**Background**

Secondary schools that teach Python want pupils to see their code move something real. They need a two-wheeled coding robot, about one for every two pupils, bought in class sets from our catalogue. We assemble electronics, with a small moulding and light metal shop. Cost matters: this is a low to middle-priced product.

**Goals**

- Steer, turn on the spot and reach 0.4 m/s on a level floor.
- Climb a 10 degree ramp and cross a 2 mm step.
- Follow a line of 19 mm black tape.
- Notice a white box 100 mm ahead, and tell left from right.
- Report each wheel's travel in steps of 10 mm or less.
- Run for 3 hours of lessons, driving half the time, on a 6 V supply from cells that any shop sells.
- Let pupils change cells without tools; a reversed cell must do no harm.
- Take programs through the micro-B USB leads that schools own, and by radio.
- Carry add-on boards of up to 50 g on sockets of 2.54 mm pitch.
- Keep the working parts open to view.
- Let a teacher replace a failed drive with only a screwdriver.

**Constraints**

- 5,000 a year.
- Storage trays allow 165 mm length, 160 mm width and 75 mm height.
- At most 350 g with cells.
- Indoor floors with dust and lint.
- It must bear a hand leaning on it with 50 N, and a 500 mm fall onto a hard floor.
- We have no tools for gears, motors or tyres, and final assembly is by hand.

## Design

**The circuit board as the frame**

The circuit needs a board, and the brief wants it in view. A moulded tray of 127 x 80 x 2 mm under it would add about 21 g (20.3 cm3 at 1.05 g/cm3) and the largest mould of the product, and would hide half the works. So the board is the frame: FR4, 80 x 127 x 1.6 mm, and carries all the rest. The price is that a fall bends the circuit.

**Motors behind, cells ahead, nose down**

Two driven wheels steer by their difference in speed. The axle sits near the rear, the motors point backward and the cells lie ahead. With the motors forward, the length would be 33 mm of wheel, 55 of drive, 65 of cells and 16 of nose: about 170 mm, and still over the tray's 165 with the nose sloping 14 degrees down to the floor. As laid out it is 150.

The board's underside is 11.5 mm above an axle that is itself 33 mm up. A level board would hold its floor sensors some 42 mm high, so they would need a second board on a stalk. Sloping the board 20 degrees brings their lenses to 9 mm.

The nose rides on a fixed glide. A ball caster would drag less but picks up lint and adds parts. The glide has a 6 mm radius and a 35 degree ramp for steps up to 3 mm. The next lowest point, the cell holder's rounded front corners, clears the floor by 3.9 mm.

**Torque at the wheels**

I size the drive at the brief's limits: 350 g plus a 50 g add-on, or 3.9 N. The ramp asks 3.9 x sin 10° = 0.68 N. With a third of the weight on the glide and friction of 0.3, drag adds 0.39 N. On a 66.5 mm wheel that is 1.07 x 0.033 / 2 = 0.018 N m each.

The common yellow gearmotor, 48 to 1, gives 0.02 N m lasting and 0.08 stalled, and runs at 200 rpm free at 6 V. One turn covers 209 mm, so the free speed is 0.70 m/s. A 120 to 1 version would have torque to spare but only 80 rpm, or 0.28 m/s, which is too slow. Gearmotor, wheel and tyre are bought finished.

At 0.018 N m a motor takes 0.16 + 0.84 x 0.018 / 0.08 = 0.35 A, which is just what its resettable fuse holds. The bridge chip lasts at 1.2 A, above the 1 A stall.

**Holding each drive square**

Two M3 x 30 screws pass through the gear case and an aluminium 6061-T6 bracket into brass hexagon spacers. The bracket is milled from 15 x 5 mm flat bar, which needs no mould. Two 4.2 mm collars enter 4.3 mm board holes 9 mm apart, so the drive can turn at most 0.1 / 9, or 0.64 degrees. Two M3 x 6 screws hold it from above.

A hand leaning in the middle puts 25 N on each wheel, 38 mm outboard of the bracket's middle: 950 N mm. The bracket's edge, 2.5 mm from the screw line, presses on the board with 380 N; less the wheel's own 25 N, that leaves about 180 N a screw, or 300 N with the hand on one edge of the board (42.5 N on the near wheel), which M3 threads in aluminium carry easily. If only the 17 mm strip of board behind the encoder slot took the moment, there about 1,050 N mm with the hand in the middle, it would see about 145 MPa, well under the laminate's bending strength. The gear case lies 0.25 mm under the board and lands on it if the bracket tilts.

These sums leave out the tie, an aluminium bar of 47 x 15 x 2 mm across the brackets' lower ends, held by four M3 x 6 screws from below. Without it only the board keeps the two drives in line, and a fall bends it between them. The tie lies 25 mm below the board, so the 950 N mm become a pull of 38 N in the tie and an equal push in the board.

**Counting wheel travel**

A black ABS disc with 20 slots sits on each drive's inner shaft end and cuts a light beam under the board. Both edges count: 209 / 40 = 5.2 mm a step. Ten slots would give 10.4 mm and miss the target. There is one beam per wheel, so the software takes the direction from its own command.

**Cells, glide and sensor shroud in one moulding**

Driving on the level takes about 0.2 A a motor. At half time, with 0.15 A allowed for the logic, the mean is 0.35 A, or 1.05 Ah in 3 hours. AAA cells hold about 1 Ah at best; AA cells hold about twice that. Four make 6 V.

They lie crosswise at 16 mm pitch in an ABS holder under the board, with four sprung catches each, so they go in by hand. Lips leave a 6.6 mm mouth at each plus contact and stand 0.5 mm proud of it, so a reversed cell's flat end cannot touch. The same moulding forms the glide and ten wells for the floor sensors and their emitters. At 5,000 a year one larger mould beats three small ones and their fasteners. All openings lie along the mould's pull, so it needs no slides. Two rivets hold it, the rear one in a slot that takes up shrinkage.

**Seeing the tape and the box**

Five floor sensors at 10 mm pitch put at least one over 19 mm tape wherever it lies under the row. Three would lose the line sooner in a bend.

An infrared receiver stands at each front corner, and one emitter, which isn't in the model yet, is to light the way for both. Because the board slopes, a bare lens would look at the floor about 50 mm ahead. An ABS hood with a sill under its window blocks the middle of that view; the upper part of the lens still sees some floor over the sill. The hoods are a mirrored pair, each held by a hook round the board's edge and one screw.

**Leads, assembly and service**

The motor leads loop between the motors and rise through a notch in the rear edge to two-pole plugs. A thin coaxial lead joins the radio module, under the board, to a foil aerial at the right edge.

The board is populated first. The holder goes on with its contacts and is riveted, and its tags are soldered. Then come the aerial, the hoods, the two finished drives from below, their screws, the tie, the plugs, the wheels and the cells. Before a drive gets its bracket, the wheel's end of its shaft is reamed to 1.98 mm and a steel pin pressed in, with the shaft's other end resting on the press. A failed drive comes off with the tie's four screws, its own two and a plug.

**Check against the brief**

- Size: met, 150 x 141 x 67 mm in a tray of 165 x 160 x 75.
- Mass: not yet shown; 321 g with cells, on estimated part masses, is only 8% under 350, so the first robots must be weighed.
- Speed: met at 6 V, about 0.6 m/s on the level; less on tired cells, down to 0.4 at about 4 V.
- Steering and turning on the spot: met; the glide's 0.39 N of drag, 80 mm ahead of the axle, asks about 0.009 N m a motor.
- Ramp: met by calculation at 321 g, with 0.014 N m and 0.31 A a motor; to be tested at 400 g, where the motor fuse has no margin and must give way to one that holds more but still trips at the 0.8 A that each motor gets when both stall. A start at full power can lift the nose, so the software ramps it up.
- 2 mm step: the ramp takes 3 mm, but the grip isn't shown. At 400 g the glide needs a push of 1.3 x tan 52° = 1.7 N (35° plus friction), or 0.65 of the load on the tyres. If they slip on dusty floors, the ramp must be flatter.
- Travel steps: met, 5.2 mm, without direction.
- Tape, radio range: to be tested on first boards.
- White box: open until the emitter has its place on the board; then range, and left from right, are to be tested too.
- 3 hours: to be tested; the estimate leaves margin.
- Cell change and reversed cell: met.
- USB: met; it feeds the logic only, not the motors.
- Add-on boards: met, on one socket or both. The two rows stand 60.96 mm apart, which is 24 pitches, so perforated board bridges them; 60.6 mm would be 0.36 short. Beside the hoods they would have only 0.07 mm of room, so they end 0.7 mm behind the hoods' side walls.
- Open to view: missed for the insides of the bought gearmotors, met for the rest; the buyer must be asked whether closed gears will do; if not, the gearmotors need clear cases.
- Drive replacement: met if the spare comes complete with bracket, disc, shaft pin and soldered leads; the wheel is pulled off by hand.
- 50 N hand: board, screws and shafts met by calculation; the shafts are to be tested with the 50 N on one edge of the board. The bought plastic wheel shaft alone is estimated at 0.6 of yield with the hand in the middle, and at about yield with it on that edge, which leaves no margin. So a hardened steel pin, 2 x 16 mm, reaches 8 mm to either side of the shaft's shoulder. Its stiffness is 210,000 x 0.785 = 165,000 N mm2, against 2,800 x 18.5 = 52,000 for the plastic, so it takes about three quarters of the bending. If it took only half, the plastic would be at half of yield. On the edge, 42.5 N on the near wheel, 16 mm beyond the bearing, gives 680 N mm; three quarters of that puts 650 MPa in the pin, which hardened steel carries.
- 500 mm fall: missed by estimate, and the weakest point. Without the tie I estimate 2,900 microstrain at the radio, against 1,200 for plain solder joints. The tie takes the wheels' moment off the board, at the price of four more screws in a drive change, but it does not stop the cells and motors from bending the board along its length. Before release the strain with the tie must be worked out for landings on the wheels, the nose and a corner, and brought under 1,200, and the fall must be tested. Any further stiffening that this asks for is not in the model.
- Dust and lint: no proof yet. The encoder beams and floor sensors lie open; if lint upsets them in a trial, they need covers.
- Cost: not costed; parts and labour must be priced before release.

design.py (build123d, millimetres) builds the pieces and their assembly, and ends with product, the parts list, where each made piece names the folder of its shop programs. Its other words: bodies: what moves as one, the first standing still; joins: how the copies of a body hold; joints: a tree, each at 0 in the pose drawn; flexible: thin and springy; couples: gears, screws, belts and cables; rolls: how it runs on the floor; springs: their two ends; cables: drawn only; order: each copy with the way it comes from, and how far; show: about six seconds of the product at work; set: formed after fitting; along: threaded on before the wire is fixed; yearly: how many are made in a year; spec: the ratings, loads, sizes and flows of such a product; drives: what moves each axis. Part 1 of 2:

FILE: design.py
"""A two-wheeled classroom rover whose circuit board is its chassis."""
from math import acos, cos, degrees, hypot, pi, radians, sin, tan

from build123d import *


UP = (Align.CENTER, Align.CENTER, Align.MIN)
DOWN = (Align.CENTER, Align.CENTER, Align.MAX)
SIDES = {"left": -1, "right": 1}
DRAFT, RIB_DRAFT, SHUT_OFF = 1, 0.6, 3  # the last where the halves of a mould shut on each other
PRESS, LEAD_IN = 0.02, 0.3  # interference of the fits that a hand pushes home; chamfer of bores and shaft ends

# Chassis frame: origin in the middle of the axle, x to the right, y forward along the board, z square to it
SLOPE = 20  # nose down
TRACK = 114
MOTOR_X = 30.8

# Board
BOARD_W, BOARD_T, BOARD_R = 80, 1.6, 1.5
BOARD_REAR, BOARD_NOSE = -29, 98
NOTCH_MOUTH, NOTCH_W, NOTCH_DEEP, NOTCH_R = 31, 27, 3, 1
DISC_X, SLOT_W, SLOT_L = 15.1, 3.2, 20
M3, M3_CLEAR = 3, 3.2
SOUNDER_AT, SOUNDER_D, SOUNDER_H, SOUNDER_PINS = (0, -2), 12, 9, 7.6
SOCKET_X, SOCKET_Y = 9.7, -22  # JST PH, side entry
SOCKET_W, SOCKET_L, SOCKET_H, PH_PITCH = 7.9, 6, 5.5, 2
PLUG_W, PLUG_H, PLUG_IN, PLUG_OUT, PLUG_Z = 5.8, 4.2, 4.5, 3, 2.7
BRIDGE_AT, BRIDGE_W, BRIDGE_L, BRIDGE_H = (0, -20), 8.2, 5.3, 1.6  # SSOP-24
BRIDGE_PINS, BRIDGE_PITCH, BRIDGE_SPAN = 12, 0.65, 7.8
BUTTONS_AT = [(33.3, 6), (33.3, 50.5), (-34, 50.5)]  # two for the user, and reset
BUTTON_W, BUTTON_BODY, BUTTON_H, BUTTON_D, BUTTON_TRAVEL, BUTTON_LEGS, BUTTON_PIP = 6, 3.5, 5, 3.5, 0.25, 4.5, 0.9
SWITCH_AT, SWITCH_W, SWITCH_L, SWITCH_H = (-33.4, 8), 3.6, 9, 3.5
KNOB_W, KNOB_H, SWITCH_TRAVEL, SWITCH_SPAN = 1.5, 2, 2, 7.2
COVER_T, COVER_FLAP, USB_FLARE = 0.25, 2, 0.6  # the steel of buttons, switch and USB socket
USB_AT, USB_W, USB_L, USB_H = (-38, 67.3), 7.4, 5, 2.5  # USB micro-B
HEADER_X, HEADER_Y, HEADER_PINS, HEADER_PITCH, HEADER_W, HEADER_H = 30.48, 73, 10, 2.54, 2.5, 8.5  # rows 24 pitches apart, behind the hoods
LINE_Y, LINE_PITCH, LINE_COUNT, LINE_PAIR = 94.4, 10, 5, 4  # floor sensors under the nose, an emitter beside each
LINE_W, LINE_H, LINE_LENS, LINE_SPAN = 2.3, 2.8, 1.8, 4.2  # Vishay 2020 gull-wing package
OPTO_X, OPTO_L, OPTO_T, OPTO_H = 3.2, 3, 1, 1  # encoder light barrier, Kingbright KPA-3010
RADIO_AT, RADIO_W, RADIO_BACK, RADIO_FRONT, RADIO_T, RADIO_H = (0, 6), 13.2, 5.6, 6.9, 0.8, 2.4  # ESP32-C6-MINI-1U under the board
COAX_AT, COAX_D, COAX_SOCKET, COAX_SOCKET_H, COAX_TAIL = (-3.5, 5.6), 0.81, 1.4, 0.8, 3  # its MHF3 socket
AERIAL_AT, AERIAL_W, AERIAL_L, AERIAL_T = (37, 31), 5, 24, 0.2  # stuck under the board's right edge

# Proximity sensors: a Minicast receiver under a hood
HOOD_X, HOOD_Y = 36, 89.3
HOOD_W, HOOD_H, HOOD_FRONT, HOOD_BACK, HOOD_ROOF = 8.4, 9.5, 6.5, 2.9, 1.2
BULGE_D, BULGE_OUT = 4.6, 1.7
LEG_T, LEG_L, LEG_Y, LEG_UP, LEG_DOWN, BARB, LEG_PLAY = 1.9, 3.6, 1.7, 5, 4.4, 0.4, 0.2
EYE_W, EYE_T, EYE_H, EYE_LIFT, EYE_LEAD, EYE_HOLE, LENS_D = 5, 2.8, 6.9, 1.2, 0.6, 0.9, 4  # Vishay Minicast
EYE_Y, TUNNEL_W, RELIEF_X, RELIEF_L, RELIEF_H = 1.6, 6.3, 3.5, 2.2, 1.6  # room for the receiver, and for the solder on its outer leads
WINDOW_W, SILL_H, SILL_T = 6, 5.8, 1.1  # the sill under the window hides the floor from the lens
HOOD_SCREW_L, HOOD_SCREW_HOLE = 6.5, 2.4  # from under the board into the bulge

# Motor bracket
BRACKET_T, BRACKET_W, BRACKET_H = 5, 15, 23
BRACKET_PITCH = 9
PILOT_D, PILOT_H, PILOT_HOLE = 4.2, 1.2, 4.3  # collars round the tapped holes square the drive in the board
TAP_DEEP, TAP_DRILL_DEEP, TAP_DRILL = 7, 8.5, 2.5  # from the top of the collars
SPACER_AF, SPACER_L = 4.7, 6
TIE_L, TIE_T, TIE_HOLE = 47, 2, 3.4  # a bar across the brackets' lower ends

# Gear case of the bought TT gearmotor. Drive frame: z along the axle toward the wheel, y forward, z = 0 on the seam
CASE_W, CASE_T, CASE_FRONT, CASE_BACK, CASE_R = 22.5, 18.8, 11.3, -26.3, 5
CASE_WALL, CASE_ROOF = 1.3, 8
NECK_D, NECK_FLATS, NECK_END = 22.4, 17.4, -37
MOUNT_Y, MOUNT_PITCH, MOUNT_BOSS = -20.5, 17.5, 5.4
CASE_SCREW_X, CASE_SCREW_Y, CASE_SCREW_SINK = 5.1, -23, 1.9
TAPPING_D, TAPPING_HEAD, TAPPING_PILOT, TAPPING_L, SCREW_BOSS = 2.2, 4.2, 1.65, 13, 4.5
DOWEL_XY, DOWEL_D, DOWEL_H, DOWEL_BOSS = 8.35, 1.6, 2, 3.7  # pegs that locate the halves
HOOK_Y, HOOK_L, HOOK_W, HOOK_H = -32, 2.6, 4.6, 1.6  # the strap hangs on these
LUG_Y, LUG_W, LUG_T, LUG_HOLE = 14.3, 5.2, 2.5, 2.6
PEG_D, PEG_H, COLLAR_D, COLLAR_H = 4, 2, 8.2, 0.8
SHAFT_D, SHAFT_FLATS, SHAFT_END, SHAFT_SHOULDER, SHAFT_BORE = 5.4, 3.7, 18.4, 10.4, 1.9  # TT double shaft
SHAFT_PIN_D, SHAFT_PIN_L = 2, 16  # stiffens the wheel's end of the shaft
PIN_D, PIN_L, PIN_Z, PIN_SEAT = 2, 18, -8.3, 2.05  # trapped between the halves
RUN_PLAY, END_PLAY = 0.15, 0.1  # the plain bearings run greased

# Gear train, 8:26, 9:36, 18:27, 13:32 = 48 to 1
MODULE, PRESSURE, ADDENDUM, DEDENDUM, TIP_ROOM, THINNING = 0.5, 20, 0.9, 1.25, 0.2, 0.06
PINION, CROWN = 8, 26
# Teeth of pinion and wheel, pinion's shift, wheel's addendum: long, so that the teeth stay in mesh with the bearings' play taken up
STAGES = [(9, 36, 0.4, 1.3), (18, 27, 0, 1.25), (13, 32, 0.25, 1.1)]
PINION_SHIFT, PINION_ADDENDUM, PINION_L, PINION_BORE = 0.4, 0.8, 4.5, 1.97
PIN_Y = -MODULE * sum(STAGES[0][:2]) / 2
CROWN_IN, CROWN_OUT = 6.3, 7.3
CROWN_Z = (-4.2, -2.8, -1.8, 1.6)  # back, root and tip of the face teeth, top of the pinion
SECOND_Z = (-4.6, -1.4, 1.2, 5.05)  # hub, wheel from and to, top of the pinion
THIRD_Z = (1.7, 2.9, 4.9, 7.7)
OUTPUT_Z = (5.15, 5.3, 7.7, 7.9)  # thrust ring, wheel from and to, thrust ring
GEAR_HUB_D, SECOND_HUB_D = 4.2, 7.2

# Motor, size 130. Motor frame: the can's front on z = 0, shaft toward +z, terminals toward +y
CAN_D, CAN_FLATS, CAN_L, CAN_WALL, CAP_L = 20.1, 15.1, 20, 0.5, 5  # under the sleeve
NOSE_D, NOSE_H, TAIL_D, TAIL_H, TAIL_FLAT = 6.1, 1.6, 9.4, 2, 3.9
ROTOR_SHAFT, ROTOR_OUT, ROTOR_BACK = 2, 9, 29
BUSH_D, BUSH_L = 4, 1.6
ARMATURE_D, ARMATURE_Z, ARMATURE_L, POLES = 13, -6, 9, 3
MAGNET_Z, MAGNET_L, MAGNET_W, AIR_GAP = -4, 13, 11, 0.4
COMMUTATOR_D, COMMUTATOR_Z, COMMUTATOR_L = 3.4, -18.5, 5.3
TERMINAL_X, TERMINAL_Y, TERMINAL_Z, TERMINAL_W, BRUSH_T = 6.6, 8.6, -22, 2, 0.3
MOTOR_L = CAN_L + CAP_L

# Motor strap and sleeve
STRAP_T, STRAP_W, STRAP_RING, STRAP_TIP = 1.1, 8, 16.8, -2.5
STRAP_MARKS = [(0, 6.6, 2), (90, 8, 3.6), (180, 6.6, 2), (270, 8, 3.6)]  # ejector marks: angle, radius, diameter
SLEEVE_WALL = 0.5
SLEEVE = [  # z, and the inside radius every 22.5 degrees from the wheel's side to the terminals' side
    (-7.8, (9.9, 10.6, 11.2, 11.2, 11.2, 11.2, 11.2, 11.8, 12.3)),
    (-9.2, (9.9, 10.6, 11.2, 11.2, 11.2, 11.2, 11.2, 11.8, 12.2)),
    (-10.8, (9.9, 10.6, 11.2, 11.2, 11.2, 11.2, 11.2, 11.7, 12.1)),
    (-14.5, (9.6, 10.3, 10.6, 10.5, 10.5, 10.6, 10.9, 11.4, 11.2)),
    (-18.5, (9.4, 10.0, 10.2, 10.1, 10.1, 10.3, 11.1, 11.1, 10.3)),
    (-22.0, (9.1, 9.7, 10.1, 10.1, 10.1, 10.3, 11.8, 10.5, 9.6)),
    (-24.3, (8.9, 9.6, 9.9, 9.9, 9.9, 9.9, 10.4, 9.9, 9.1)),
    (-25.6, (8.8, 9.4, 9.0, 9.0, 9.0, 9.0, 9.2, 9.4, 8.8)),
    (-26.4, (8.5, 8.9, 8.5, 8.4, 8.4, 8.4, 8.5, 8.9, 8.5)),
]

# Encoder disc
DISC_D, DISC_T, DISC_HUB_D = 25.5, 1.2, 8
DISC_SLOTS, DISC_SLOT_R, DISC_SLOT_L, DISC_SLOT_W = 20, 10, 3.2, 1.5
SLIT_L, SLIT_W, DISC_GRIP = 13, 1.1, 0.08  # the slit hub springs open by its grip on the shaft's flats

# The bought TT wheel. Wheel frame: z outward, z = 0 in the middle of the tread
WHEEL_D, TYRE_W, TREAD_DEEP, TREAD_PITCHES = 66.5, 26.6, 1, 25
TREAD_CURVE = [(0.3, 0.08), (0.6, 0.33), (0.8, 0.65), (0.92, 1.1), (0.98, 1.7), (1, 2.4)]  # share of the half width, drop from the crown
CROWN_DROP, CARCASS_T, BEAD_W, BLOCK_ROOT = 0.8, 1.8, 2, 2  # the tyre's inside
BEAD_D = 48.9  # stretched by 2% onto its seat
BLOCK_L, BLOCK_FROM, CHEVRON_L, CHEVRON_FROM, CHEVRON_TO, CHEVRON_SKEW = 5.7, 7.7, 4.6, 0.7, 6.5, 3.2
RIM_D, RIM_W, LIP_W, SEAT_D, BARREL_D = 54, 26, 1.6, 50, 46.8
LEDGE_D, LEDGE_Z, RIM_WALL = 42, 6.5, 1.5
SPOKES, SPOKE_TIP, SPOKE_NOTCH, SPOKE_FILLET, SPOKE_HIGH, SPOKE_LOW = 5, 6.2, 10.9, 3, 11.7, 9.9
DISH_D, DISH_FLOOR_D, DISH_Z, CAP_D, CAP_Z, CAP_HOLE = 18.8, 14.4, 7.5, 9.2, 9.5, 2.4
STUD_D, STUD_H, STUD_R = 1.4, 1, 6
HUB_D, HUB_CORE, RIB_T, RIB_R = 8.2, 3.6, 1.1, (5.6, 7.4)
HUB_END = MOTOR_X + SHAFT_SHOULDER - TRACK / 2

# Cell holder for four AA cells (IEC R6, 13.7 to 14.5 across, 49.2 to 50.5 long). Holder frame: z = 0 on the board, z away from it
HOLDER_Y, HOLDER_W, HOLDER_L, HOLDER_H, HOLDER_R = 49.1, 58, 65.4, 15.2, 7.5
HOLDER_FLOOR, END_WALL, SIDE_WALL, SIDE_H = 1.2, 1.4, 1.3, 9
CELL_D, CELL_L, CELL_PITCH, CELL_Z, CELLS = 14.3, 50.3, 16, 8.35, 4
PLUS_ENDS = [1, -1, 1, -1]  # the holder's end at which each cell has its plus
HOLDER_RIB, DIVIDER_H, CRADLE_GAUGE, CRADLE_H = 1.2, 5.5, 11, 1.9  # dividers between the cells, two ribs under each
CATCH_X, CATCH_L, CATCH_ROOM, CATCH_FOOT = {-1: 9.5, 1: 18}, 7, 1, 2.2  # each cell has two catches of its own behind it and two ahead
CATCH_GAP, CATCH_Z, CATCH_TOP, STEM_IN, STEM_T, STEM_ROOT, BLADE_T = 13, 11.35, 13, 7.5, 0.85, 1.1, 1
VENT_W, VENT_H, LATCH_W, LATCH_H = 2.5, 10.5, 3.4, 12.2  # openings in the end walls; they narrow from the board on
CORNER_R = 0.6  # inside corners of the glide and the nose's frame, which take the knocks
LIP_T, CONTACT_PLAY, PLUS_MOUTH, MINUS_MOUTH = 1.2, 0.1, 6.6, 8.4  # lips hold the contacts, and keep a reversed cell off the plus
MARK_X, MARK_L, MARK_W, MARK_DEEP = 19, 6, 1.2, 0.25  # plus and minus in each bay
HOLDER_RIVET_Y, RIVET_SLOT, DIE_ROOM = 28.2, 2.7, 7.6  # the rear hole is a slot, for the moulding's shrinkage
RIVET_D, RIVET_HOLE, RIVET_HEAD, RIVET_HEAD_H, RIVET_ROLL, RIVET_BORE = 2, 2.1, 3.6, 0.6, 3, 1.4
GLIDE_Y, GLIDE_R, GLIDE_RAMP, GLIDE_W, GLIDE_SOLE = 84.3, 6, 35, 12.4, 2.2  # the nose rides on this; its ramp takes a 3 mm step
SHROUD_H, SHROUD_WALL, SHROUD_ROOM = 6, 1.05, 5.1  # a well round each floor sensor and each emitter

# Bought slide-in contacts
CONTACT_T, CONTACT_W, CONTACT_H, DIMPLE_D, DIMPLE_H = 0.4, 10.4, 12, 4, 0.8
LANCE_W, LANCE_L, LANCE_OUT = 2, 1.7, 0.35
TAG_W, TAG_OUT, TAG_HOLE = 1.2, 1, 1.6
SPRING_D, SPRING_TIP, SPRING_WIRE, SPRING_FREE = 8, 4.4, 0.6, 8  # conical, 1.5 N/mm: 5 N on the shortest cell, 7 N on the longest

BOARD_Z = BRACKET_H / 2
BOARD_TOP = BOARD_Z + BOARD_T
BRACKET_X = MOTOR_X - CASE_T / 2 - BRACKET_T / 2
BRACKET_SCREWS = [(s * BRACKET_X, MOUNT_Y + k * BRACKET_PITCH / 2) for s in (-1, 1) for k in (-1, 1)]
MOUNTS = [(k * MOUNT_PITCH / 2, MOUNT_Y) for k in (-1, 1)]
CASE_SCREWS = [(k * CASE_SCREW_X, CASE_SCREW_Y) for k in (-1, 1)]
DOWELS = [(k * DOWEL_XY, DOWEL_XY) for k in (-1, 1)]
CELL_Y = [(k - (CELLS - 1) / 2) * CELL_PITCH for k in range(CELLS)]
HOLDER_IN = HOLDER_W / 2 - END_WALL
WALL_X = HOLDER_IN + (CELL_Z - HOLDER_FLOOR) * tan(radians(RIB_DRAFT))  # at the cells' height
LINKS = [(-PLUS_ENDS[k], (CELL_Y[k] + CELL_Y[k + 1]) / 2) for k in range(CELLS - 1)]  # the end wall, and the place along it
CATCHES = [(k * x, y, side) for y in CELL_Y for side, x in CATCH_X.items() for k in (-1, 1)]
TAG_X = HOLDER_IN - CONTACT_T / 2
TAGS_AT = [(-TAG_X, HOLDER_Y + CELL_Y[k]) for k in (0, -1)]  # plus, minus
HOLDER_RIVETS = [(0, HOLDER_Y + k * HOLDER_RIVET_Y) for k in (-1, 1)]
SPRING_FITTED = 2 * (WALL_X - CONTACT_T) - DIMPLE_H - CELL_L
BULGE_Y = BULGE_D / 2 - HOOD_BACK - BULGE_OUT
HOOD_SCREWS = [(s * HOOD_X, HOOD_Y + BULGE_Y) for s in SIDES.values()]
EYES_AT = [(s * HOOD_X, HOOD_Y + EYE_Y) for s in SIDES.values()]
LINE_AT = [((k - (LINE_COUNT - 1) / 2) * LINE_PITCH, LINE_Y) for k in range(LINE_COUNT)]
LINE_EMITTERS, LINE_SENSORS = ([(x + k * LINE_PAIR / 2, y) for x, y in LINE_AT] for k in (-1, 1))
# The centre of the glide's round tip, which touches the floor
GLIDE_Z = BOARD_Z - (GLIDE_R - WHEEL_D / 2 + GLIDE_Y * sin(radians(SLOPE))) / cos(radians(SLOPE))
GLIDE_BACK, GLIDE_FRONT = HOLDER_L / 2 - SIDE_WALL + 0.15, LINE_Y - HOLDER_Y - SHROUD_ROOM / 2 - 0.15


# ---------------------------------------------------------------- sketches that several pieces share

def flatted(diameter, flats):
    """A circle with two flats that face +y and -y."""
    with BuildSketch(mode=Mode.PRIVATE) as outline:
        Circle(diameter / 2)
        Rectangle(diameter, flats, mode=Mode.INTERSECT)
    return outline.sketch


def drafted(diameter, length):
    """What a diameter grows to over that length, with the least draft."""
    return diameter + 2 * length * tan(radians(RIB_DRAFT))


def polar(radius, angle):
    return radius * cos(radians(angle)), radius * sin(radians(angle))


def half_tooth(teeth, shift, radius):
    """Half the angle, in degrees, that an involute tooth takes at that radius."""
    involute = lambda angle: tan(angle) - angle
    pitch, pressure = MODULE * teeth / 2, radians(PRESSURE)
    thickness = MODULE * (pi / 2 + 2 * shift * tan(pressure)) - THINNING
    return degrees(thickness / (2 * pitch) + involute(pressure) - involute(acos(min(1, pitch * cos(pressure) / radius))))


def spur(teeth, shift, first, addendum=ADDENDUM, dedendum=DEDENDUM):
    """The outline of a spur gear with a tooth at the angle first."""
    pitch = MODULE * teeth / 2
    root, tip = pitch + MODULE * (shift - dedendum), pitch + MODULE * (shift + addendum)
    radii = [root, (root + tip) / 2, tip] if root > pitch * cos(radians(PRESSURE)) - 0.1 else [root, pitch * cos(radians(PRESSURE)), (pitch + tip) / 2, tip]
    with BuildSketch(mode=Mode.PRIVATE) as outline:
        with BuildLine():
            for k in range(teeth):
                at = first + 360 * k / teeth
                rise, fall = ([polar(r, at + way * half_tooth(teeth, shift, r)) for r in radii] for way in (-1, 1))
                for flank in (rise, fall):
                    if len(flank) > 3:
                        Line(*flank[:2])
                    ThreePointArc(*flank[-3:])
                Line(rise[-1], fall[-1])
                Line(fall[0], polar(root, at + 360 / teeth - half_tooth(teeth, shift, root)))
        make_face()
    return outline.sketch


def phase(teeth, on_pin):
    """On the pin a tooth points at the axle; on the axle a gap faces the pin."""
    return 90 if on_pin else 180 / teeth - 90


def pinion_teeth(stage, on_pin):
    teeth, _, shift, wheel_addendum = STAGES[stage]
    return spur(teeth, shift, phase(teeth, on_pin), dedendum=wheel_addendum + TIP_ROOM)


def wheel_teeth(stage, on_pin):
    _, teeth, shift, addendum = STAGES[stage]
    return spur(teeth, -shift, phase(teeth, on_pin), addendum, ADDENDUM + TIP_ROOM)


# ---------------------------------------------------------------- board and bracket

def board_outline():
    with BuildSketch(mode=Mode.PRIVATE) as outline:
        with Locations((0, (BOARD_REAR + BOARD_NOSE) / 2)):
            RectangleRounded(BOARD_W, BOARD_NOSE - BOARD_REAR, BOARD_R)
        with Locations((0, BOARD_REAR)):
            Polygon((-NOTCH_MOUTH / 2, 0), (NOTCH_MOUTH / 2, 0), (NOTCH_W / 2, NOTCH_DEEP), (-NOTCH_W / 2, NOTCH_DEEP), align=None, mode=Mode.SUBTRACT)  # the motor leads rise here
        fillet([v for v in outline.vertices() if abs(v.X) < NOTCH_W], NOTCH_R)
        with Locations((-DISC_X, 0), (DISC_X, 0)):
            SlotOverall(SLOT_L, SLOT_W, rotation=90, mode=Mode.SUBTRACT)  # for the encoder discs
    return outline.sketch


def make_chassis_board():
    with BuildPart() as board:
        extrude(board_outline(), BOARD_T)
        for places, diameter in ((BRACKET_SCREWS, PILOT_HOLE), (HOOD_SCREWS, HOOD_SCREW_HOLE), (HOLDER_RIVETS, RIVET_HOLE), (TAGS_AT, TAG_HOLE)):
            with Locations(*places):
                Hole(diameter / 2)
        leads = [(s * HEADER_X, HEADER_Y + (k - (HEADER_PINS - 1) / 2) * HEADER_PITCH) for s in (-1, 1) for k in range(HEADER_PINS)]
        leads += [(SOUNDER_AT[0] + k * SOUNDER_PINS / 2, SOUNDER_AT[1]) for k in (-1, 1)]
        with Locations(*leads):
            Hole(0.5)
        with Locations(*[(x + k * HEADER_PITCH, y) for x, y in EYES_AT for k in (-1, 0, 1)]):
            Hole(EYE_HOLE / 2)
    return board.part


def make_motor_bracket():
    with BuildPart() as bracket:
        Box(BRACKET_T, BRACKET_W, BRACKET_H)
        with Locations(*[Plane.YZ * Pos(0, z) for z, _ in MOUNTS]):
            Hole(M3_CLEAR / 2)
        with Locations((0, 0, BRACKET_H / 2)), GridLocations(0, BRACKET_PITCH, 1, 2):
            Cylinder(PILOT_D / 2, PILOT_H, align=UP)
        chamfer(bracket.edges().group_by(Axis.Z)[-1], LEAD_IN)
        with Locations((0, 0, BRACKET_H / 2 + PILOT_H)), GridLocations(0, BRACKET_PITCH, 1, 2):
            Cylinder(M3 / 2, TAP_DEEP, align=DOWN, mode=Mode.SUBTRACT)
            Cylinder(TAP_DRILL / 2, TAP_DRILL_DEEP, align=DOWN, mode=Mode.SUBTRACT)
        with Locations((0, 0, -BRACKET_H / 2)), GridLocations(0, BRACKET_PITCH, 1, 2):  # for the tie
            Cylinder(M3 / 2, TAP_DEEP - PILOT_H, align=UP, mode=Mode.SUBTRACT)
            Cylinder(TAP_DRILL / 2, TAP_DRILL_DEEP - PILOT_H, align=UP, mode=Mode.SUBTRACT)
    return bracket.part


def make_bracket_tie():
    with BuildPart() as tie:
        Box(TIE_L, BRACKET_W, TIE_T, align=UP)
        with GridLocations(2 * BRACKET_X, BRACKET_PITCH, 2, 2):
            Hole(TIE_HOLE / 2)
    return tie.part


# ---------------------------------------------------------------- gearbox of the bought gearmotor, and the encoder disc

def case_outline(inset):
    with BuildSketch(mode=Mode.PRIVATE) as outline:
        with Locations((0, (CASE_FRONT + CASE_BACK) / 2)):
            Rectangle(CASE_W - 2 * inset, CASE_FRONT - CASE_BACK - 2 * inset)
        fillet(outline.vertices().group_by(Axis.Y)[-1], CASE_R - inset)
        fillet(outline.vertices().group_by(Axis.Y)[0], 0.5)
    return outline.sketch


def journal(z):
    """The output shaft's diameter on its long, inner side, with running play."""
    return drafted(SHAFT_D, z + SHAFT_SHOULDER) + RUN_PLAY


def cored_hole(diameter, depth):
    """A hole that a drafted core pin forms from the seam; diameter is that of its far end."""
    return Solid.make_cone(drafted(diameter, depth) / 2, diameter / 2, depth)


def lead_in(diameter):
    """The chamfer of a bore that opens downward."""
    return Solid.make_cone(diameter / 2 + LEAD_IN, diameter / 2 - LEAD_IN / 2, 1.5 * LEAD_IN)


def case_half():
    """What both halves have: the gear room, the neck that holds the motor, a hook for the strap and the screw bosses."""
    lean = CASE_T / 2 * tan(radians(RIB_DRAFT))
    with BuildPart(mode=Mode.PRIVATE) as half:
        extrude(case_outline(0), CASE_T / 2, taper=RIB_DRAFT)
        fillet(half.faces().sort_by(Axis.Z)[-1].edges(), 0.4)
        with BuildSketch(Plane.XZ.offset(-CASE_BACK - CASE_WALL / 2)):
            add(flatted(NECK_D, NECK_FLATS))
            Rectangle(NECK_D, NECK_D, align=(Align.CENTER, Align.MIN), mode=Mode.INTERSECT)
        extrude(amount=CASE_BACK + CASE_WALL / 2 - NECK_END)
        extrude(case_outline(CASE_WALL), CASE_ROOF, taper=RIB_DRAFT, mode=Mode.SUBTRACT)
        for places, diameter in ((MOUNTS, MOUNT_BOSS), (CASE_SCREWS, SCREW_BOSS), (DOWELS, DOWEL_BOSS)):
            with BuildPart():
                with Locations(*places):
                    Cone(diameter / 2, drafted(diameter, CASE_ROOF) / 2, CASE_ROOF, align=UP)
                extrude(case_outline(CASE_WALL / 2), CASE_ROOF, mode=Mode.INTERSECT)
        with BuildPart(mode=Mode.SUBTRACT):  # the motor's pocket
            with BuildSketch(Plane.XZ.offset(-NECK_END)):
                add(flatted(CAN_D + 0.1, CAN_FLATS + 0.1))
            extrude(amount=NECK_END - CASE_BACK - 1)
            with BuildSketch(Plane.YZ):
                Polygon((NECK_END, 0), (CASE_BACK + lean, 0), (CASE_BACK, CASE_T / 2), (NECK_END, CASE_T / 2), align=None)
            extrude(amount=NECK_D, both=True, mode=Mode.INTERSECT)
        with Locations((0, CASE_BACK, 0)):
            Cylinder(NOSE_D / 2 + 0.05, 4, rotation=(90, 0, 0), mode=Mode.SUBTRACT)  # centres the motor
        with BuildSketch(Plane.YZ):
            with Locations((HOOK_Y, NECK_FLATS / 2)):
                Polygon((-HOOK_L / 2, 0), (HOOK_L / 2, 0), (HOOK_L / 2 - 0.05, HOOK_H), (0, HOOK_H), align=None)
        extrude(amount=HOOK_W / 2, both=True)
    return half.part


def make_outer_case():
    with BuildPart() as case:
        add(case_half())
        with BuildSketch(Plane.XY.offset(CASE_T / 2)):
            Circle(COLLAR_D / 2)
        extrude(amount=COLLAR_H, taper=DRAFT)
        with BuildSketch(Plane.XY.offset(CASE_T / 2)):
            with Locations((0, PIN_Y)):
                Circle(PEG_D / 2)
        extrude(amount=PEG_H, taper=DRAFT)
        with BuildSketch(Plane.XY.offset(CASE_ROOF)):
            with Locations(*CASE_SCREWS):
                Circle(TAPPING_HEAD / 2 + 1)
        extrude(amount=-CASE_SCREW_SINK, taper=DRAFT)
        with Locations(*MOUNTS):
            add(cored_hole(M3_CLEAR, CASE_T / 2), mode=Mode.SUBTRACT)
        with Locations(*CASE_SCREWS):
            add(cored_hole(TAPPING_D + 0.1, CASE_ROOF), mode=Mode.SUBTRACT)
            with Locations((0, 0, CASE_T / 2)):
                Hole(TAPPING_HEAD / 2 + 0.05, CASE_SCREW_SINK)
        with Locations(*DOWELS):
            add(cored_hole(DOWEL_D + 0.05, DOWEL_H + 1), mode=Mode.SUBTRACT)
        with Locations((0, PIN_Y)):
            Cylinder(PIN_SEAT / 2, PIN_Z + PIN_L + 0.2, align=UP, mode=Mode.SUBTRACT)
        Hole((SHAFT_D + RUN_PLAY) / 2)  # plain bearing
        for y, bore in ((0, SHAFT_D + RUN_PLAY), (PIN_Y, PIN_SEAT)):
            with Locations((0, y, CASE_ROOF)):
                add(lead_in(bore), mode=Mode.SUBTRACT)
    return case.part


def make_inner_case():
    with BuildPart() as case:
        add(case_half())
        for y, diameter, seat in ((0, COLLAR_D, SECOND_Z[0]), (PIN_Y, GEAR_HUB_D + 0.4, CROWN_Z[0])):
            with BuildSketch(Plane.XY.offset(CASE_ROOF)):
                with Locations((0, y)):
                    Circle(diameter / 2)
            extrude(amount=END_PLAY - seat - CASE_ROOF, taper=DRAFT)
        with BuildSketch():
            with Locations((0, LUG_Y)):
                Circle(LUG_W / 2)
            with Locations((0, (CASE_FRONT - 0.5 + LUG_Y) / 2)):
                Rectangle(LUG_W, LUG_Y - CASE_FRONT + 0.5)
            with Locations((0, LUG_Y)):
                Circle(LUG_HOLE / 2, mode=Mode.SUBTRACT)
        extrude(amount=LUG_T, taper=DRAFT)
        with Locations(*DOWELS):
            Cone(DOWEL_D / 2 - 0.1, DOWEL_D / 2, DOWEL_H, align=DOWN)
        with Locations(*MOUNTS):
            add(cored_hole(M3_CLEAR, CASE_T / 2), mode=Mode.SUBTRACT)
        with Locations(*CASE_SCREWS):
            Cylinder(TAPPING_D / 2, CASE_ROOF, align=UP, mode=Mode.SUBTRACT)  # the thread that the screw has formed
        with Locations((0, PIN_Y)):
            Cylinder(PIN_SEAT / 2, -PIN_Z, align=UP, mode=Mode.SUBTRACT)
        add(cored_hole(journal(-CASE_T / 2), CASE_T / 2), mode=Mode.SUBTRACT)  # plain bearing
        for y, bore, seat in ((0, journal(SECOND_Z[0]), SECOND_Z[0]), (PIN_Y, PIN_SEAT, CROWN_Z[0])):
            with Locations((0, y, END_PLAY - seat)):
                add(lead_in(bore), mode=Mode.SUBTRACT)
    return case.part


def make_motor_pinion():
    with BuildPart() as pinion:
        extrude(spur(PINION, PINION_SHIFT, 180 / PINION, PINION_ADDENDUM), PINION_L)
        with Locations((0, 0, PINION_L)):
            CounterSinkHole(PINION_BORE / 2, (ROTOR_SHAFT + LEAD_IN) / 2, counter_sink_angle=60)
    return pinion.part


def face_tooth(radius):
    """A crown tooth's section at that radius: the rack on which the pinion rolls there."""
    rolling = radius * PINION / CROWN
    flank = tan(acos(MODULE * PINION / 2 * cos(radians(PRESSURE)) / rolling))
    middle = pi * radius / CROWN - rolling * radians(half_tooth(PINION, PINION_SHIFT, rolling)) - THINNING
    root, tip = (min(middle - (z + rolling) * flank, pi * radius / CROWN - 0.2) for z in CROWN_Z[1:3])
    with BuildSketch(Plane.XZ.offset(radius), mode=Mode.PRIVATE) as section:
        Polygon((-root, CROWN_Z[1]), (root, CROWN_Z[1]), (tip, CROWN_Z[2]), (-tip, CROWN_Z[2]), align=None)
    return section.sketch


def make_crown_gear():
    back, root, _, top = CROWN_Z
    with BuildPart() as gear:
        with Locations((0, 0, back)):
            Cylinder(CROWN_OUT, root - back, align=UP)
        tooth = loft([face_tooth(r) for r in (CROWN_IN, CROWN_OUT - 0.05)], mode=Mode.PRIVATE)
        with PolarLocations(0, CROWN):
            add(tooth)
        extrude(Pos(0, 0, root) * pinion_teeth(0, on_pin=True), top - root)
        Hole((PIN_D + RUN_PLAY) / 2)
    return gear.part


def compound_gear(heights, hub_d, wheel, pinion):
    hub, low, high, top = heights
    with BuildPart(mode=Mode.PRIVATE) as gear:
        with Locations((0, 0, hub)):
            Cylinder(hub_d / 2, low - hub, align=UP)
        extrude(Pos(0, 0, low) * wheel, high - low)
        extrude(Pos(0, 0, high) * pinion, top - high)
    return gear.part


def make_second_gear():
    """It runs loose on the output shaft."""
    with BuildPart() as gear:
        add(compound_gear(SECOND_Z, SECOND_HUB_D, wheel_teeth(0, on_pin=False), pinion_teeth(1, on_pin=False)))
        with Locations((0, 0, SECOND_Z[0])):
            Cone(journal(SECOND_Z[0]) / 2, journal(SECOND_Z[-1]) / 2, SECOND_Z[-1] - SECOND_Z[0], align=UP, mode=Mode.SUBTRACT)
    return gear.part


def make_third_gear():
    with BuildPart() as gear:
        add(compound_gear(THIRD_Z, GEAR_HUB_D, wheel_teeth(1, on_pin=True), pinion_teeth(2, on_pin=True)))
        with Locations((0, 0, THIRD_Z[-1])):
            Cylinder(GEAR_HUB_D / 2, CASE_ROOF - END_PLAY - THIRD_Z[-1], align=UP)  # thrust ring
        Hole((PIN_D + RUN_PLAY) / 2)
    return gear.part


def make_output_shaft():
    """The last gear with its double shaft: TT pattern, 5.4 with flats 3.7 apart."""
    ring, low, high, top = OUTPUT_Z
    radius, bore, reamed, lead = SHAFT_D / 2, SHAFT_BORE / 2, (SHAFT_PIN_D - PRESS) / 2, LEAD_IN
    with BuildPart() as shaft:
        with BuildSketch(Plane.XZ):  # cored from both ends, then reamed at the wheel's end for the pin
            Polygon((0, -1), (bore - 0.18, -1), (bore, -SHAFT_END), (radius - lead, -SHAFT_END), (radius, lead - SHAFT_END), (radius, -SHAFT_SHOULDER),
                    ((journal(ring) - RUN_PLAY) / 2, ring), (SECOND_HUB_D / 2, ring), (SECOND_HUB_D / 2, top), (radius, top),
                    (radius, SHAFT_END - lead), (radius - lead, SHAFT_END), (reamed, SHAFT_END), (reamed, 1), (0, 1), align=None)
        revolve(axis=Axis.Z)
        with GridLocations(0, SHAFT_FLATS + SHAFT_D, 1, 2), Locations((0, 0, SHAFT_END), (0, 0, -SHAFT_END)):
            Box(SHAFT_D, SHAFT_D, 2 * (SHAFT_END - SHAFT_SHOULDER), mode=Mode.SUBTRACT)
        with BuildSketch(Plane.XY.offset(low)):
            add(wheel_teeth(2, on_pin=False))
            Circle(radius, mode=Mode.SUBTRACT)
        extrude(amount=high - low)
    return shaft.part


def make_encoder_disc():
    high = MOTOR_X - SHAFT_SHOULDER - DISC_X + DISC_T / 2  # its hub stops on the shaft's shoulder
    with BuildPart() as disc:
        with BuildSketch():
            Circle(DISC_D / 2)
            with PolarLocations(DISC_SLOT_R, DISC_SLOTS):
                Rectangle(DISC_SLOT_L, DISC_SLOT_W, mode=Mode.SUBTRACT)
        extrude(amount=DISC_T)
        with BuildSketch(Plane.XY.offset(DISC_T)):
            Circle(DISC_HUB_D / 2)
        extrude(amount=high - DISC_T, taper=DRAFT)
        extrude(flatted(SHAFT_D - PRESS, SHAFT_FLATS - DISC_GRIP), high, mode=Mode.SUBTRACT)  # TT shaft: 5.4 with flats 3.7 apart
        chamfer(disc.faces().sort_by(Axis.Z)[-1].inner_wires()[0].edges(), LEAD_IN)
        with BuildSketch():
            SlotOverall(SLIT_L, SLIT_W)
        extrude(amount=high, taper=-RIB_DRAFT, mode=Mode.SUBTRACT)
    return disc.part


def tail_outline(play=0):
    """The boss of the motor's end cap, with its flat."""
    with BuildSketch(mode=Mode.PRIVATE) as outline:
        Circle(TAIL_D / 2 + play)
        with Locations((0, -TAIL_FLAT - play)):
            Rectangle(TAIL_D, TAIL_D, align=(Align.CENTER, Align.MAX), mode=Mode.SUBTRACT)
    return outline.sketch


def strap_room(grow):
    """The room between the strap's arms, seen from above: wide on the neck, narrow at the end cap."""
    neck, cap = NECK_FLATS / 2 + grow, CAN_FLATS / 2 + 0.1 + grow
    half = [(cap, -MOTOR_L - grow), (neck, NECK_END - CASE_BACK), (neck + 0.1, STRAP_TIP)]
    with BuildSketch(Plane.YZ, mode=Mode.PRIVATE) as room:
        Polygon(*half, *[(-y, z) for y, z in half[::-1]], align=None)
        fillet(room.vertices().group_by(Axis.Y)[0], 0.3 + grow)
    return room.sketch


def make_motor_strap():
    with BuildPart() as strap:
        extrude(strap_room(STRAP_T), STRAP_W / 2, both=True)
        extrude(strap_room(0), STRAP_W / 2, both=True, mode=Mode.SUBTRACT)
        with BuildSketch(Plane.XY.offset(-MOTOR_L)):
            Circle(STRAP_RING / 2)
        extrude(amount=-STRAP_T)
        extrude(Pos(0, 0, -MOTOR_L) * tail_outline(0.1), -STRAP_T, mode=Mode.SUBTRACT)
        for angle, radius, diameter in STRAP_MARKS:
            with Locations((*polar(radius, angle), -MOTOR_L - STRAP_T)):
                Cylinder(diameter / 2, 0.2, mode=Mode.SUBTRACT)
        with Locations((0, 0, HOOK_Y - CASE_BACK + HOOK_L / 2)):
            Box(HOOK_W + 0.4, 2 * NECK_D, HOOK_L + 0.4, align=DOWN, mode=Mode.SUBTRACT)  # windows for the hooks
    return strap.part


def make_motor_sleeve():
    """Heat-shrink tube as it lies on neck, can, strap, leads and terminals."""
    def sections(wall):
        for z, radii in SLEEVE:
            round_trip = [*radii, *radii[-2:0:-1]]
            points = [Vector(*polar(r + wall, 360 * k / len(round_trip) - 90), z) for k, r in enumerate(round_trip)]
            yield Face(Wire(Edge.make_spline(points, periodic=True, parameters=range(len(points) + 1))))
    with BuildPart() as sleeve:
        loft(list(sections(SLEEVE_WALL)))
        loft(list(sections(0)), mode=Mode.SUBTRACT)
    return sleeve.part


# ---------------------------------------------------------------- motor of the bought gearmotor

def make_motor_can():
    with BuildPart() as can:
        extrude(flatted(CAN_D, CAN_FLATS), -CAN_L)
        fillet(can.faces().sort_by(Axis.Z)[-1].edges(), 0.9)
        extrude(Pos(0, 0, -CAN_WALL) * flatted(CAN_D - 2 * CAN_WALL, CAN_FLATS - 2 * CAN_WALL), -CAN_L, mode=Mode.SUBTRACT)
        Cylinder(NOSE_D / 2, NOSE_H, align=UP)
        Hole(BUSH_D / 2)
    return can.part


def make_motor_magnet():
    with BuildPart() as magnet:
        with BuildSketch(Plane.XY.offset(MAGNET_Z)):
            Circle(CAN_D / 2 - CAN_WALL)
            Circle(ARMATURE_D / 2 + AIR_GAP, mode=Mode.SUBTRACT)
            Rectangle(CAN_D, MAGNET_W, align=(Align.MIN, Align.CENTER), mode=Mode.INTERSECT)
        extrude(amount=-MAGNET_L)
    return magnet.part


def make_motor_bush():
    with BuildPart() as bush:
        Cylinder(BUSH_D / 2, BUSH_L, align=UP)
        Hole(ROTOR_SHAFT / 2 + 0.02)
    return bush.part


def make_motor_brush():
    """A leaf that lies on the commutator, in one with its terminal."""
    with BuildPart() as brush:
        with BuildSketch(Plane.XY.offset(TERMINAL_Z)):
            with BuildLine():
                Polyline((COMMUTATOR_D / 2 + BRUSH_T / 2, -2), (COMMUTATOR_D / 2 + BRUSH_T / 2, 2), (TERMINAL_X, 4.5), (TERMINAL_X, TERMINAL_Y))
                offset(amount=BRUSH_T / 2)
            make_face()
        extrude(amount=TERMINAL_W / 2, both=True)
    return brush.part


def make_motor_end_cap():
    with BuildPart() as cap:
        extrude(Pos(0, 0, -CAN_L) * flatted(CAN_D, CAN_FLATS), -CAP_L)
        fillet(cap.faces().sort_by(Axis.Z)[0].edges(), 1)
        extrude(Pos(0, 0, -CAN_L) * flatted(CAN_D - 3, CAN_FLATS - 3), 1 - CAP_L, mode=Mode.SUBTRACT)
        extrude(Pos(0, 0, -MOTOR_L) * tail_outline(), -TAIL_H)
        with Locations((0, 0, 1 - MOTOR_L)):
            Cylinder(BUSH_D / 2, BUSH_L, align=DOWN, mode=Mode.SUBTRACT)
        Hole(ROTOR_SHAFT / 2 + 0.2)
        with Locations(Rot(0, 0, 0), Pos(0, 0, 2 * TERMINAL_Z) * Rot(0, 180, 0)):
            add(make_motor_brush(), mode=Mode.SUBTRACT)
    return cap.part


def make_motor_armature():
    """Shaft and three-pole lamination stack."""
    with BuildPart() as armature:
        with BuildSketch(Plane.XY.offset(ARMATURE_Z)):
            Circle(ARMATURE_D / 2)
            Circle(ARMATURE_D / 2 - 0.9, mode=Mode.SUBTRACT)
            with PolarLocations(ARMATURE_D / 2, POLES, 180 / POLES):
                Rectangle(3, 1.6, mode=Mode.SUBTRACT)
            with PolarLocations(ARMATURE_D / 4 - 0.2, POLES):
                Rectangle(ARMATURE_D / 2 - 0.4, 1.8)
            Circle(1.9)
        extrude(amount=-ARMATURE_L)
        with Locations((0, 0, ROTOR_OUT)):
            Cylinder(ROTOR_SHAFT / 2, ROTOR_OUT + ROTOR_BACK, align=DOWN)
        chamfer(armature.edges().group_by(Axis.Z)[0] + armature.edges().group_by(Axis.Z)[-1], 0.25)
        with Locations((0, 0, -0.1)):
            Cylinder(COMMUTATOR_D / 2, -ARMATURE_Z, align=DOWN)  # thrust sleeve
    return armature.part


def make_motor_coil():
    with BuildPart() as coil:
        with BuildSketch(Plane.YZ.offset(2)):
            with Locations((0, ARMATURE_Z - ARMATURE_L / 2)):
                RectangleRounded(5.6, ARMATURE_L + 3.8, 1.9)
                Rectangle(1.8, ARMATURE_L, mode=Mode.SUBTRACT)
        extrude(amount=2.8)
    return coil.part


def make_motor_commutator():
    with BuildPart() as commutator:
        with BuildSketch(Plane.XY.offset(COMMUTATOR_Z)):
            Circle(COMMUTATOR_D / 2)
            Circle(ROTOR_SHAFT / 2, mode=Mode.SUBTRACT)
            with PolarLocations(COMMUTATOR_D / 2, POLES):
                Rectangle(0.6, 0.3, mode=Mode.SUBTRACT)
        extrude(amount=-COMMUTATOR_L)
    return commutator.part


# ---------------------------------------------------------------- bought wheel

def spoke_star(inset):
    tip = BARREL_D / 2 + 0.6
    with BuildSketch(mode=Mode.PRIVATE) as star:
        corners = []
        for k in range(SPOKES):
            at, half = 360 * k / SPOKES, degrees(SPOKE_TIP / 2 / tip)
            corners += [polar(tip, at - half), polar(tip, at + half), polar(SPOKE_NOTCH, at + 180 / SPOKES)]
        Polygon(*corners, align=None)
        fillet([v for v in star.vertices() if hypot(v.X, v.Y) < DISH_D], SPOKE_FILLET)
        if inset:
            offset(amount=-inset, kind=Kind.INTERSECTION)
    return star.sketch


def wheel_face(inset):
    """All that lies under the coned face of the spokes and the dish in their middle, that much lower."""
    with BuildPart(mode=Mode.PRIVATE) as face:
        with BuildSketch(Plane.XZ) as section:
            Polygon((0, 0), (SEAT_D / 2, 0), (SEAT_D / 2, SPOKE_LOW - inset), (DISH_D / 2 + inset, SPOKE_HIGH - inset),
                    (DISH_FLOOR_D / 2 + inset, DISH_Z - inset), (0, DISH_Z - inset), align=None)
            fillet([v for v in section.vertices() if 1 < v.X < DISH_D], 0.7)
        revolve(axis=Axis.Z)
    return face.part


def make_rim():
    edge, lip, seat, barrel = RIM_W / 2, RIM_D / 2, SEAT_D / 2, BARREL_D / 2
    with BuildPart() as rim:
        extrude(Pos(0, 0, LEDGE_Z) * spoke_star(0), edge - LEDGE_Z, taper=DRAFT)
        add(wheel_face(0), mode=Mode.INTERSECT)
        with BuildPart(mode=Mode.SUBTRACT):  # the spokes are hollow at the back
            extrude(Pos(0, 0, LEDGE_Z) * spoke_star(RIM_WALL), edge - LEDGE_Z, taper=DRAFT)
            add(wheel_face(RIM_WALL), mode=Mode.INTERSECT)
            Cone(LEDGE_D / 2, LEDGE_D / 2 - 1, edge, align=UP, mode=Mode.INTERSECT)
        with BuildSketch(Plane.XZ) as section:
            Polygon((lip, edge), (lip - 1.3, edge), (lip - 1.5, edge - 0.5), (barrel + 1, edge - 0.5), (barrel + 0.3, edge - 1.3), (barrel, LEDGE_Z + RIM_WALL),
                    (LEDGE_D / 2 + 0.1, LEDGE_Z + RIM_WALL), (LEDGE_D / 2, LEDGE_Z), (barrel, LEDGE_Z), (barrel + 0.4, 1 - edge), (seat, -edge),
                    (lip, -edge), (lip, LIP_W - edge), (seat, LIP_W - edge), (seat, edge - LIP_W), (lip, edge - LIP_W), align=None)
            fillet([v for v in section.vertices() if v.X > seat + 1 and abs(v.Y) > edge - 0.1], 0.5)
        revolve(axis=Axis.Z)
        with BuildSketch(Plane.XZ):  # hub, the floor of the dish and its boss
            Polygon((0, HUB_END), (HUB_D / 2, HUB_END), (HUB_D / 2 + 0.3, DISH_Z - RIM_WALL), (DISH_FLOOR_D / 2 + 1, DISH_Z - RIM_WALL),
                    (DISH_FLOOR_D / 2 + 1.2, DISH_Z - 0.5), (CAP_D / 2 + 0.1, DISH_Z - 0.5), (CAP_D / 2, CAP_Z), (0, CAP_Z), align=None)
        revolve(axis=Axis.Z)
        with BuildSketch(Plane.XY.offset(HUB_END + 1)) as foot:
            Rectangle(RIB_R[0], RIB_T - 0.3, align=(Align.MIN, Align.CENTER))
        with BuildSketch(Plane.XY.offset(DISH_Z - RIM_WALL)) as head:
            Rectangle(RIB_R[1], RIB_T + 0.2, align=(Align.MIN, Align.CENTER))
        rib = loft(mode=Mode.PRIVATE)
        with PolarLocations(0, SPOKES):
            add(rib)
        with Locations((0, 0, DISH_Z)), PolarLocations(STUD_R, SPOKES):
            Cone(STUD_D / 2, STUD_D / 2 - 0.2, STUD_H, align=UP)
        seat_end = HUB_END + SHAFT_END - SHAFT_SHOULDER + 0.5  # TT shaft: 5.4 with flats 3.7 apart
        extrude(Pos(0, 0, HUB_END) * flatted(SHAFT_D - PRESS, SHAFT_FLATS - PRESS), seat_end - HUB_END, mode=Mode.SUBTRACT)
        extrude(Pos(0, 0, HUB_END) * flatted(SHAFT_D + 0.6, SHAFT_FLATS + 0.6), 0.35, taper=45, mode=Mode.SUBTRACT)
        with Locations((0, 0, seat_end)):
            Cone(HUB_CORE / 2, HUB_CORE / 2 - 0.3, DISH_Z - seat_end, align=UP, mode=Mode.SUBTRACT)
        Hole(CAP_HOLE / 2)
    return rim.part


def tyre_body(inset):
    """A full wheel with the tyre's crown and shoulders: the tops of the blocks, or the carcass that much lower."""
    radius, side = WHEEL_D / 2 - inset, TYRE_W / 2 - inset / 4
    with BuildPart(mode=Mode.PRIVATE) as body:
        with BuildSketch(Plane.XZ):
            with BuildLine():
                half = [(radius - drop, side * share) for share, drop in TREAD_CURVE]
                crown = Spline(*[(r, -z) for r, z in half[::-1]], (radius, 0), *half)
                Polyline(crown @ 1, (BEAD_D / 2, side), (BEAD_D / 2, -side), crown @ 0)
            make_face()
        revolve(axis=Axis.Z)
    return body.part

def make_tyre():
    carcass, bead = WHEEL_D / 2 - TREAD_DEEP, RIM_W / 2 - LIP_W
    between = 180 / TREAD_PITCHES
    with BuildPart(mode=Mode.PRIVATE) as blocks:  # one pitch: two shoulder blocks and a chevron
        with BuildSketch(Plane.YZ.offset(carcass - BLOCK_ROOT)) as pattern:
            with Locations((0, BLOCK_FROM)):
                Rectangle(BLOCK_L, TYRE_W / 2, align=(Align.CENTER, Align.MIN))
            Polygon(*[((along * CHEVRON_L + skew * CHEVRON_SKEW) / 2, z) for along, skew, z in
                      ((-1, -1, CHEVRON_FROM), (1, -1, CHEVRON_FROM), (1, 1, CHEVRON_TO), (-1, 1, CHEVRON_TO))], align=None)
            chamfer(pattern.vertices(), 0.35)
            mirror(about=Plane.XZ)
        extrude(amount=BLOCK_ROOT + 2 * TREAD_DEEP)
        add(tyre_body(0), rotation=(0, 0, 180), mode=Mode.INTERSECT)
    with BuildPart() as tyre:
        add(tyre_body(TREAD_DEEP))
        with BuildSketch(Plane.XZ):
            with BuildLine():
                inner = carcass - CARCASS_T
                roof = Spline((inner - CROWN_DROP, 0.8 - bead), (inner, 0), (inner - CROWN_DROP, bead - 0.8))
                Polyline(roof @ 1, (RIM_D / 2, bead - BEAD_W), (SEAT_D / 2 - 1, bead - BEAD_W), (SEAT_D / 2 - 1, BEAD_W - bead), (RIM_D / 2, BEAD_W - bead), roof @ 0)
            make_face()
            with Locations((0, (bead + TYRE_W) / 2), (0, -(bead + TYRE_W) / 2)):
                Rectangle(RIM_D / 2, TYRE_W - bead, align=(Align.MIN, Align.CENTER))  # steps for the rim's lips
        room = revolve(axis=Axis.Z, mode=Mode.PRIVATE)
        with PolarLocations(0, TREAD_PITCHES, between):
            add(blocks.part)
        add(room, mode=Mode.SUBTRACT)
    return tyre.part


# ---------------------------------------------------------------- cell holder

def glide_cone(inset):
    """All that lies behind the glide's sole, or that much further in: a round-tipped cone, upright on the floor."""
    with BuildPart(mode=Mode.PRIVATE) as cone:
        with BuildSketch(Plane.XZ):
            with BuildLine():
                tip = CenterArc((0, 0), GLIDE_R - inset, 90, -GLIDE_RAMP)
                ramp = PolarLine(tip @ 1, GLIDE_W, -GLIDE_RAMP)
                Polyline(ramp @ 1, ((ramp @ 1).X, -HOLDER_H), (0, -HOLDER_H), tip @ 0)
            make_face()
        revolve(axis=Axis.Z)
    return Pos(0, GLIDE_Y - HOLDER_Y, GLIDE_Z) * Rot(-SLOPE, 0, 0) * cone.part


def glide_post(back, side, sole):
    """The post under the nose, less walls of these thicknesses."""
    with BuildPart(mode=Mode.PRIVATE) as post:
        with BuildSketch():
            with Locations((0, GLIDE_BACK + back)):
                Rectangle(GLIDE_W - 2 * side, GLIDE_FRONT - GLIDE_BACK - back - side, align=(Align.CENTER, Align.MIN))
        extrude(amount=GLIDE_Z + 2 * GLIDE_R, taper=RIB_DRAFT)
        add(glide_cone(sole), mode=Mode.INTERSECT)
    return post.part


def catch_slice(profile):
    """That profile over a catch's length, which narrows toward its nose."""
    with BuildPart(mode=Mode.PRIVATE) as piece:
        with BuildSketch():
            Rectangle(CATCH_L, 2 * CELL_PITCH)
        extrude(amount=HOLDER_H, taper=SHUT_OFF)
        with BuildSketch(Plane.YZ):
            Polygon(*profile, align=None)
        extrude(amount=CATCH_L, both=True, mode=Mode.INTERSECT)
    return piece.part


def cell_catch():
    """A spring stem beside a cell that lies along x, with a nose over the cell and a lead-in."""
    nose, back = CATCH_GAP / 2, STEM_IN + STEM_T
    return catch_slice([(nose + 0.3, HOLDER_FLOOR), (STEM_IN + STEM_ROOT, HOLDER_FLOOR), (back, CELL_Z), (back - 0.05, CATCH_TOP), (STEM_IN, CATCH_TOP),
                        (nose, CATCH_Z + 0.3), (nose, CATCH_Z), (nose + 0.3, CATCH_Z)])


def catch_room():
    """The wedge between a catch's nose and the board."""
    stem = STEM_IN - CATCH_Z * tan(radians(RIB_DRAFT))
    return catch_slice([(stem - BLADE_T - CATCH_Z * tan(radians(SHUT_OFF)), 0), (STEM_IN, 0), (stem, CATCH_Z), (stem - BLADE_T, CATCH_Z)])


def at_catches():
    return [Pos(x, y) * Rot(0, 0, 90 - 90 * side) for x, y, side in CATCHES]


def holder_openings():
    """What is open toward the board: the end walls' vents and latch windows, the room under each catch, and the glide's hollow."""
    through = lambda high: END_WALL + 2 * high * tan(radians(SHUT_OFF))
    with BuildPart(mode=Mode.PRIVATE) as hollow:
        add(glide_post(GLIDE_SOLE, END_WALL, GLIDE_SOLE))
        fillet(hollow.faces().filter_by(GeomType.PLANE).edges().filter_by(lambda e: e.center().Z > 1), CORNER_R)
    with BuildPart(mode=Mode.PRIVATE) as openings:
        with BuildSketch():
            with GridLocations(HOLDER_W - END_WALL, CELL_PITCH, 2, CELLS - 1):
                Rectangle(through(VENT_H), VENT_W)
        extrude(amount=VENT_H, taper=SHUT_OFF)
        fillet(openings.edges().filter_by(Axis.X).group_by(Axis.Z)[-1], CORNER_R)
        with BuildSketch():
            with Locations(*[(end * (HOLDER_W - END_WALL) / 2, y) for end, y in LINKS]), GridLocations(0, CELL_PITCH, 1, 2):
                Rectangle(through(LATCH_H), LATCH_W)
        extrude(amount=LATCH_H, taper=SHUT_OFF)
        with Locations(*at_catches()):
            add(catch_room())
        add(hollow.part)
    return openings.part


def upright_edges(part, places):
    """The edges that rise from the board at these places."""
    return [e for e in part.edges() if abs(e.tangent_at().Z) > 0.99 and any((e.vertices().sort_by(Axis.Z)[0].center() - Vector(at)).length < 0.1 for at in places)]


def make_cell_holder():
    floor, bay = Plane.XY.offset(HOLDER_FLOOR), HOLDER_L - 2 * SIDE_WALL
    gap, shroud_y, shroud_w = CATCH_L + 2 * CATCH_ROOM, LINE_Y - HOLDER_Y, LINE_COUNT * LINE_PITCH
    with BuildPart() as holder:
        # The tray: high end walls, and low side walls that give way to the outer catches
        with BuildSketch():
            Rectangle(HOLDER_W, HOLDER_L)
        extrude(amount=HOLDER_H, taper=RIB_DRAFT)
        fillet(holder.edges().filter_by(Axis.X).group_by(Axis.Z)[-1], HOLDER_R)
        with BuildPart(mode=Mode.SUBTRACT):
            with BuildSketch(Plane.XZ.offset(-HOLDER_L)):
                with Locations((0, HOLDER_FLOOR)):
                    Trapezoid(drafted(2 * HOLDER_IN, HOLDER_H), HOLDER_H, 90 - RIB_DRAFT, rotation=180, align=(Align.CENTER, Align.MAX))
            extrude(amount=2 * HOLDER_L)
            with BuildSketch(Plane.YZ):
                with GridLocations(bay + 2 * SIDE_H, 0, 2, 1):
                    Trapezoid(2 * SIDE_H, SIDE_H, 90 - RIB_DRAFT, align=(Align.CENTER, Align.MIN))
            extrude(amount=HOLDER_W, both=True, mode=Mode.SUBTRACT)
        with BuildSketch(Plane.XY.offset(CATCH_FOOT)):
            with Locations((0, -HOLDER_L / 2)):
                Rectangle(2 * CATCH_X[-1] + gap, 4 * SIDE_WALL)
            with Locations((-CATCH_X[1], HOLDER_L / 2), (CATCH_X[1], HOLDER_L / 2)):
                Rectangle(gap, 4 * SIDE_WALL)
        extrude(amount=SIDE_H, taper=-RIB_DRAFT, mode=Mode.SUBTRACT)

        # Slots for the contacts: piers on the end walls, and lips across the piers
        with BuildSketch(floor):
            with GridLocations(2 * HOLDER_IN, 0, 2, 1):
                Rectangle(LIP_T + END_WALL / 2, bay + SIDE_WALL)
            with GridLocations(0, CELL_PITCH, 1, CELLS):
                Rectangle(HOLDER_W, CONTACT_W + 2 * CONTACT_PLAY, mode=Mode.SUBTRACT)
        extrude(amount=SIDE_H - HOLDER_FLOOR, taper=RIB_DRAFT)
        with BuildSketch(floor):
            with GridLocations(2 * (HOLDER_IN - CONTACT_T - CONTACT_PLAY) - LIP_T, 0, 2, 1):
                Rectangle(LIP_T, bay + SIDE_WALL)
            for pole, mouth in ((1, PLUS_MOUTH), (-1, MINUS_MOUTH)):
                with Locations(*[(pole * end * HOLDER_IN, y) for end, y in zip(PLUS_ENDS, CELL_Y)]):
                    Rectangle(4 * LIP_T, mouth, mode=Mode.SUBTRACT)
        extrude(amount=SIDE_H - HOLDER_FLOOR, taper=RIB_DRAFT)

        # Ribs from end to end, and dividers that brace the piers
        span = 2 * HOLDER_IN - 2 * LIP_T
        with BuildSketch(floor):
            with GridLocations(0, CELL_PITCH, 1, CELLS), GridLocations(0, CRADLE_GAUGE, 1, 2):
                Rectangle(span, HOLDER_RIB)
        extrude(amount=CRADLE_H, taper=RIB_DRAFT)
        with BuildSketch(floor):
            with GridLocations(0, CELL_PITCH, 1, CELLS - 1):
                Rectangle(span, HOLDER_RIB)
            with Locations(*[(k * x, 0) for x in CATCH_X.values() for k in (-1, 1)]):
                Rectangle(gap, HOLDER_L, mode=Mode.SUBTRACT)
        extrude(amount=DIVIDER_H, taper=RIB_DRAFT)
        with Locations(*at_catches()):
            add(cell_catch())

        # The nose: a frame that carries the floor sensors' shroud, and the glide, with rounded roots
        with BuildSketch():
            with Locations((0, HOLDER_L / 2 - SIDE_WALL / 2)), GridLocations(shroud_w - HOLDER_RIB, 0, 2, 1):
                Rectangle(HOLDER_RIB, shroud_y - HOLDER_L / 2, align=(Align.CENTER, Align.MIN))
        extrude(amount=SHROUD_H, taper=RIB_DRAFT)
        with BuildSketch():
            with Locations((0, shroud_y)):
                Rectangle(shroud_w + SHROUD_WALL, SHROUD_ROOM + 2 * SHROUD_WALL)
        extrude(amount=SHROUD_H, taper=RIB_DRAFT)
        with BuildSketch():
            with Locations((0, shroud_y)), GridLocations(LINE_PITCH / 2, 0, 2 * LINE_COUNT, 1):
                RectangleRounded(LINE_PITCH / 2 - SHROUD_WALL, SHROUD_ROOM, CORNER_R / 2)
        extrude(amount=SHROUD_H, taper=-RIB_DRAFT, mode=Mode.SUBTRACT)
        add(glide_post(0, 0, 0))
        roots = [(x, y) for x in (GLIDE_W / 2, shroud_w / 2 - HOLDER_RIB) for y in (HOLDER_L / 2, shroud_y - SHROUD_ROOM / 2 - SHROUD_WALL)] + [(shroud_w / 2, HOLDER_L / 2)]
        fillet(upright_edges(holder.part, [(k * x, y) for x, y in roots for k in (-1, 1)]), CORNER_R)
        add(holder_openings(), mode=Mode.SUBTRACT)

        # The rivets' seats and holes, the slots that the solder tags pass, and the marks
        with BuildSketch(floor):
            with Locations((0, -SIDE_WALL / 2)), GridLocations(0, 2 * HOLDER_RIVET_Y, 1, 2):
                Rectangle(DIE_ROOM, DIE_ROOM + SIDE_WALL)
        extrude(amount=HOLDER_H, taper=-RIB_DRAFT, mode=Mode.SUBTRACT)
        with BuildSketch():
            with Locations((0, HOLDER_RIVET_Y)):
                Circle(RIVET_HOLE / 2)
            with Locations((0, -HOLDER_RIVET_Y)):
                SlotOverall(RIVET_SLOT, RIVET_HOLE, rotation=90)
            with Locations(*[(HOLDER_IN, CELL_Y[k]) for k in (0, -1)]):
                Rectangle(1, TAG_W + 0.6, align=(Align.MAX, Align.CENTER))
        extrude(amount=HOLDER_FLOOR, mode=Mode.SUBTRACT)
        with BuildSketch(floor):
            with GridLocations(2 * MARK_X, CELL_PITCH, 2, CELLS):
                Rectangle(MARK_L, MARK_W)
            with Locations(*[(end * MARK_X, y) for end, y in zip(PLUS_ENDS, CELL_Y)]):
                Rectangle(MARK_W, MARK_L)
        extrude(amount=-MARK_DEEP, mode=Mode.SUBTRACT)
    return holder.part
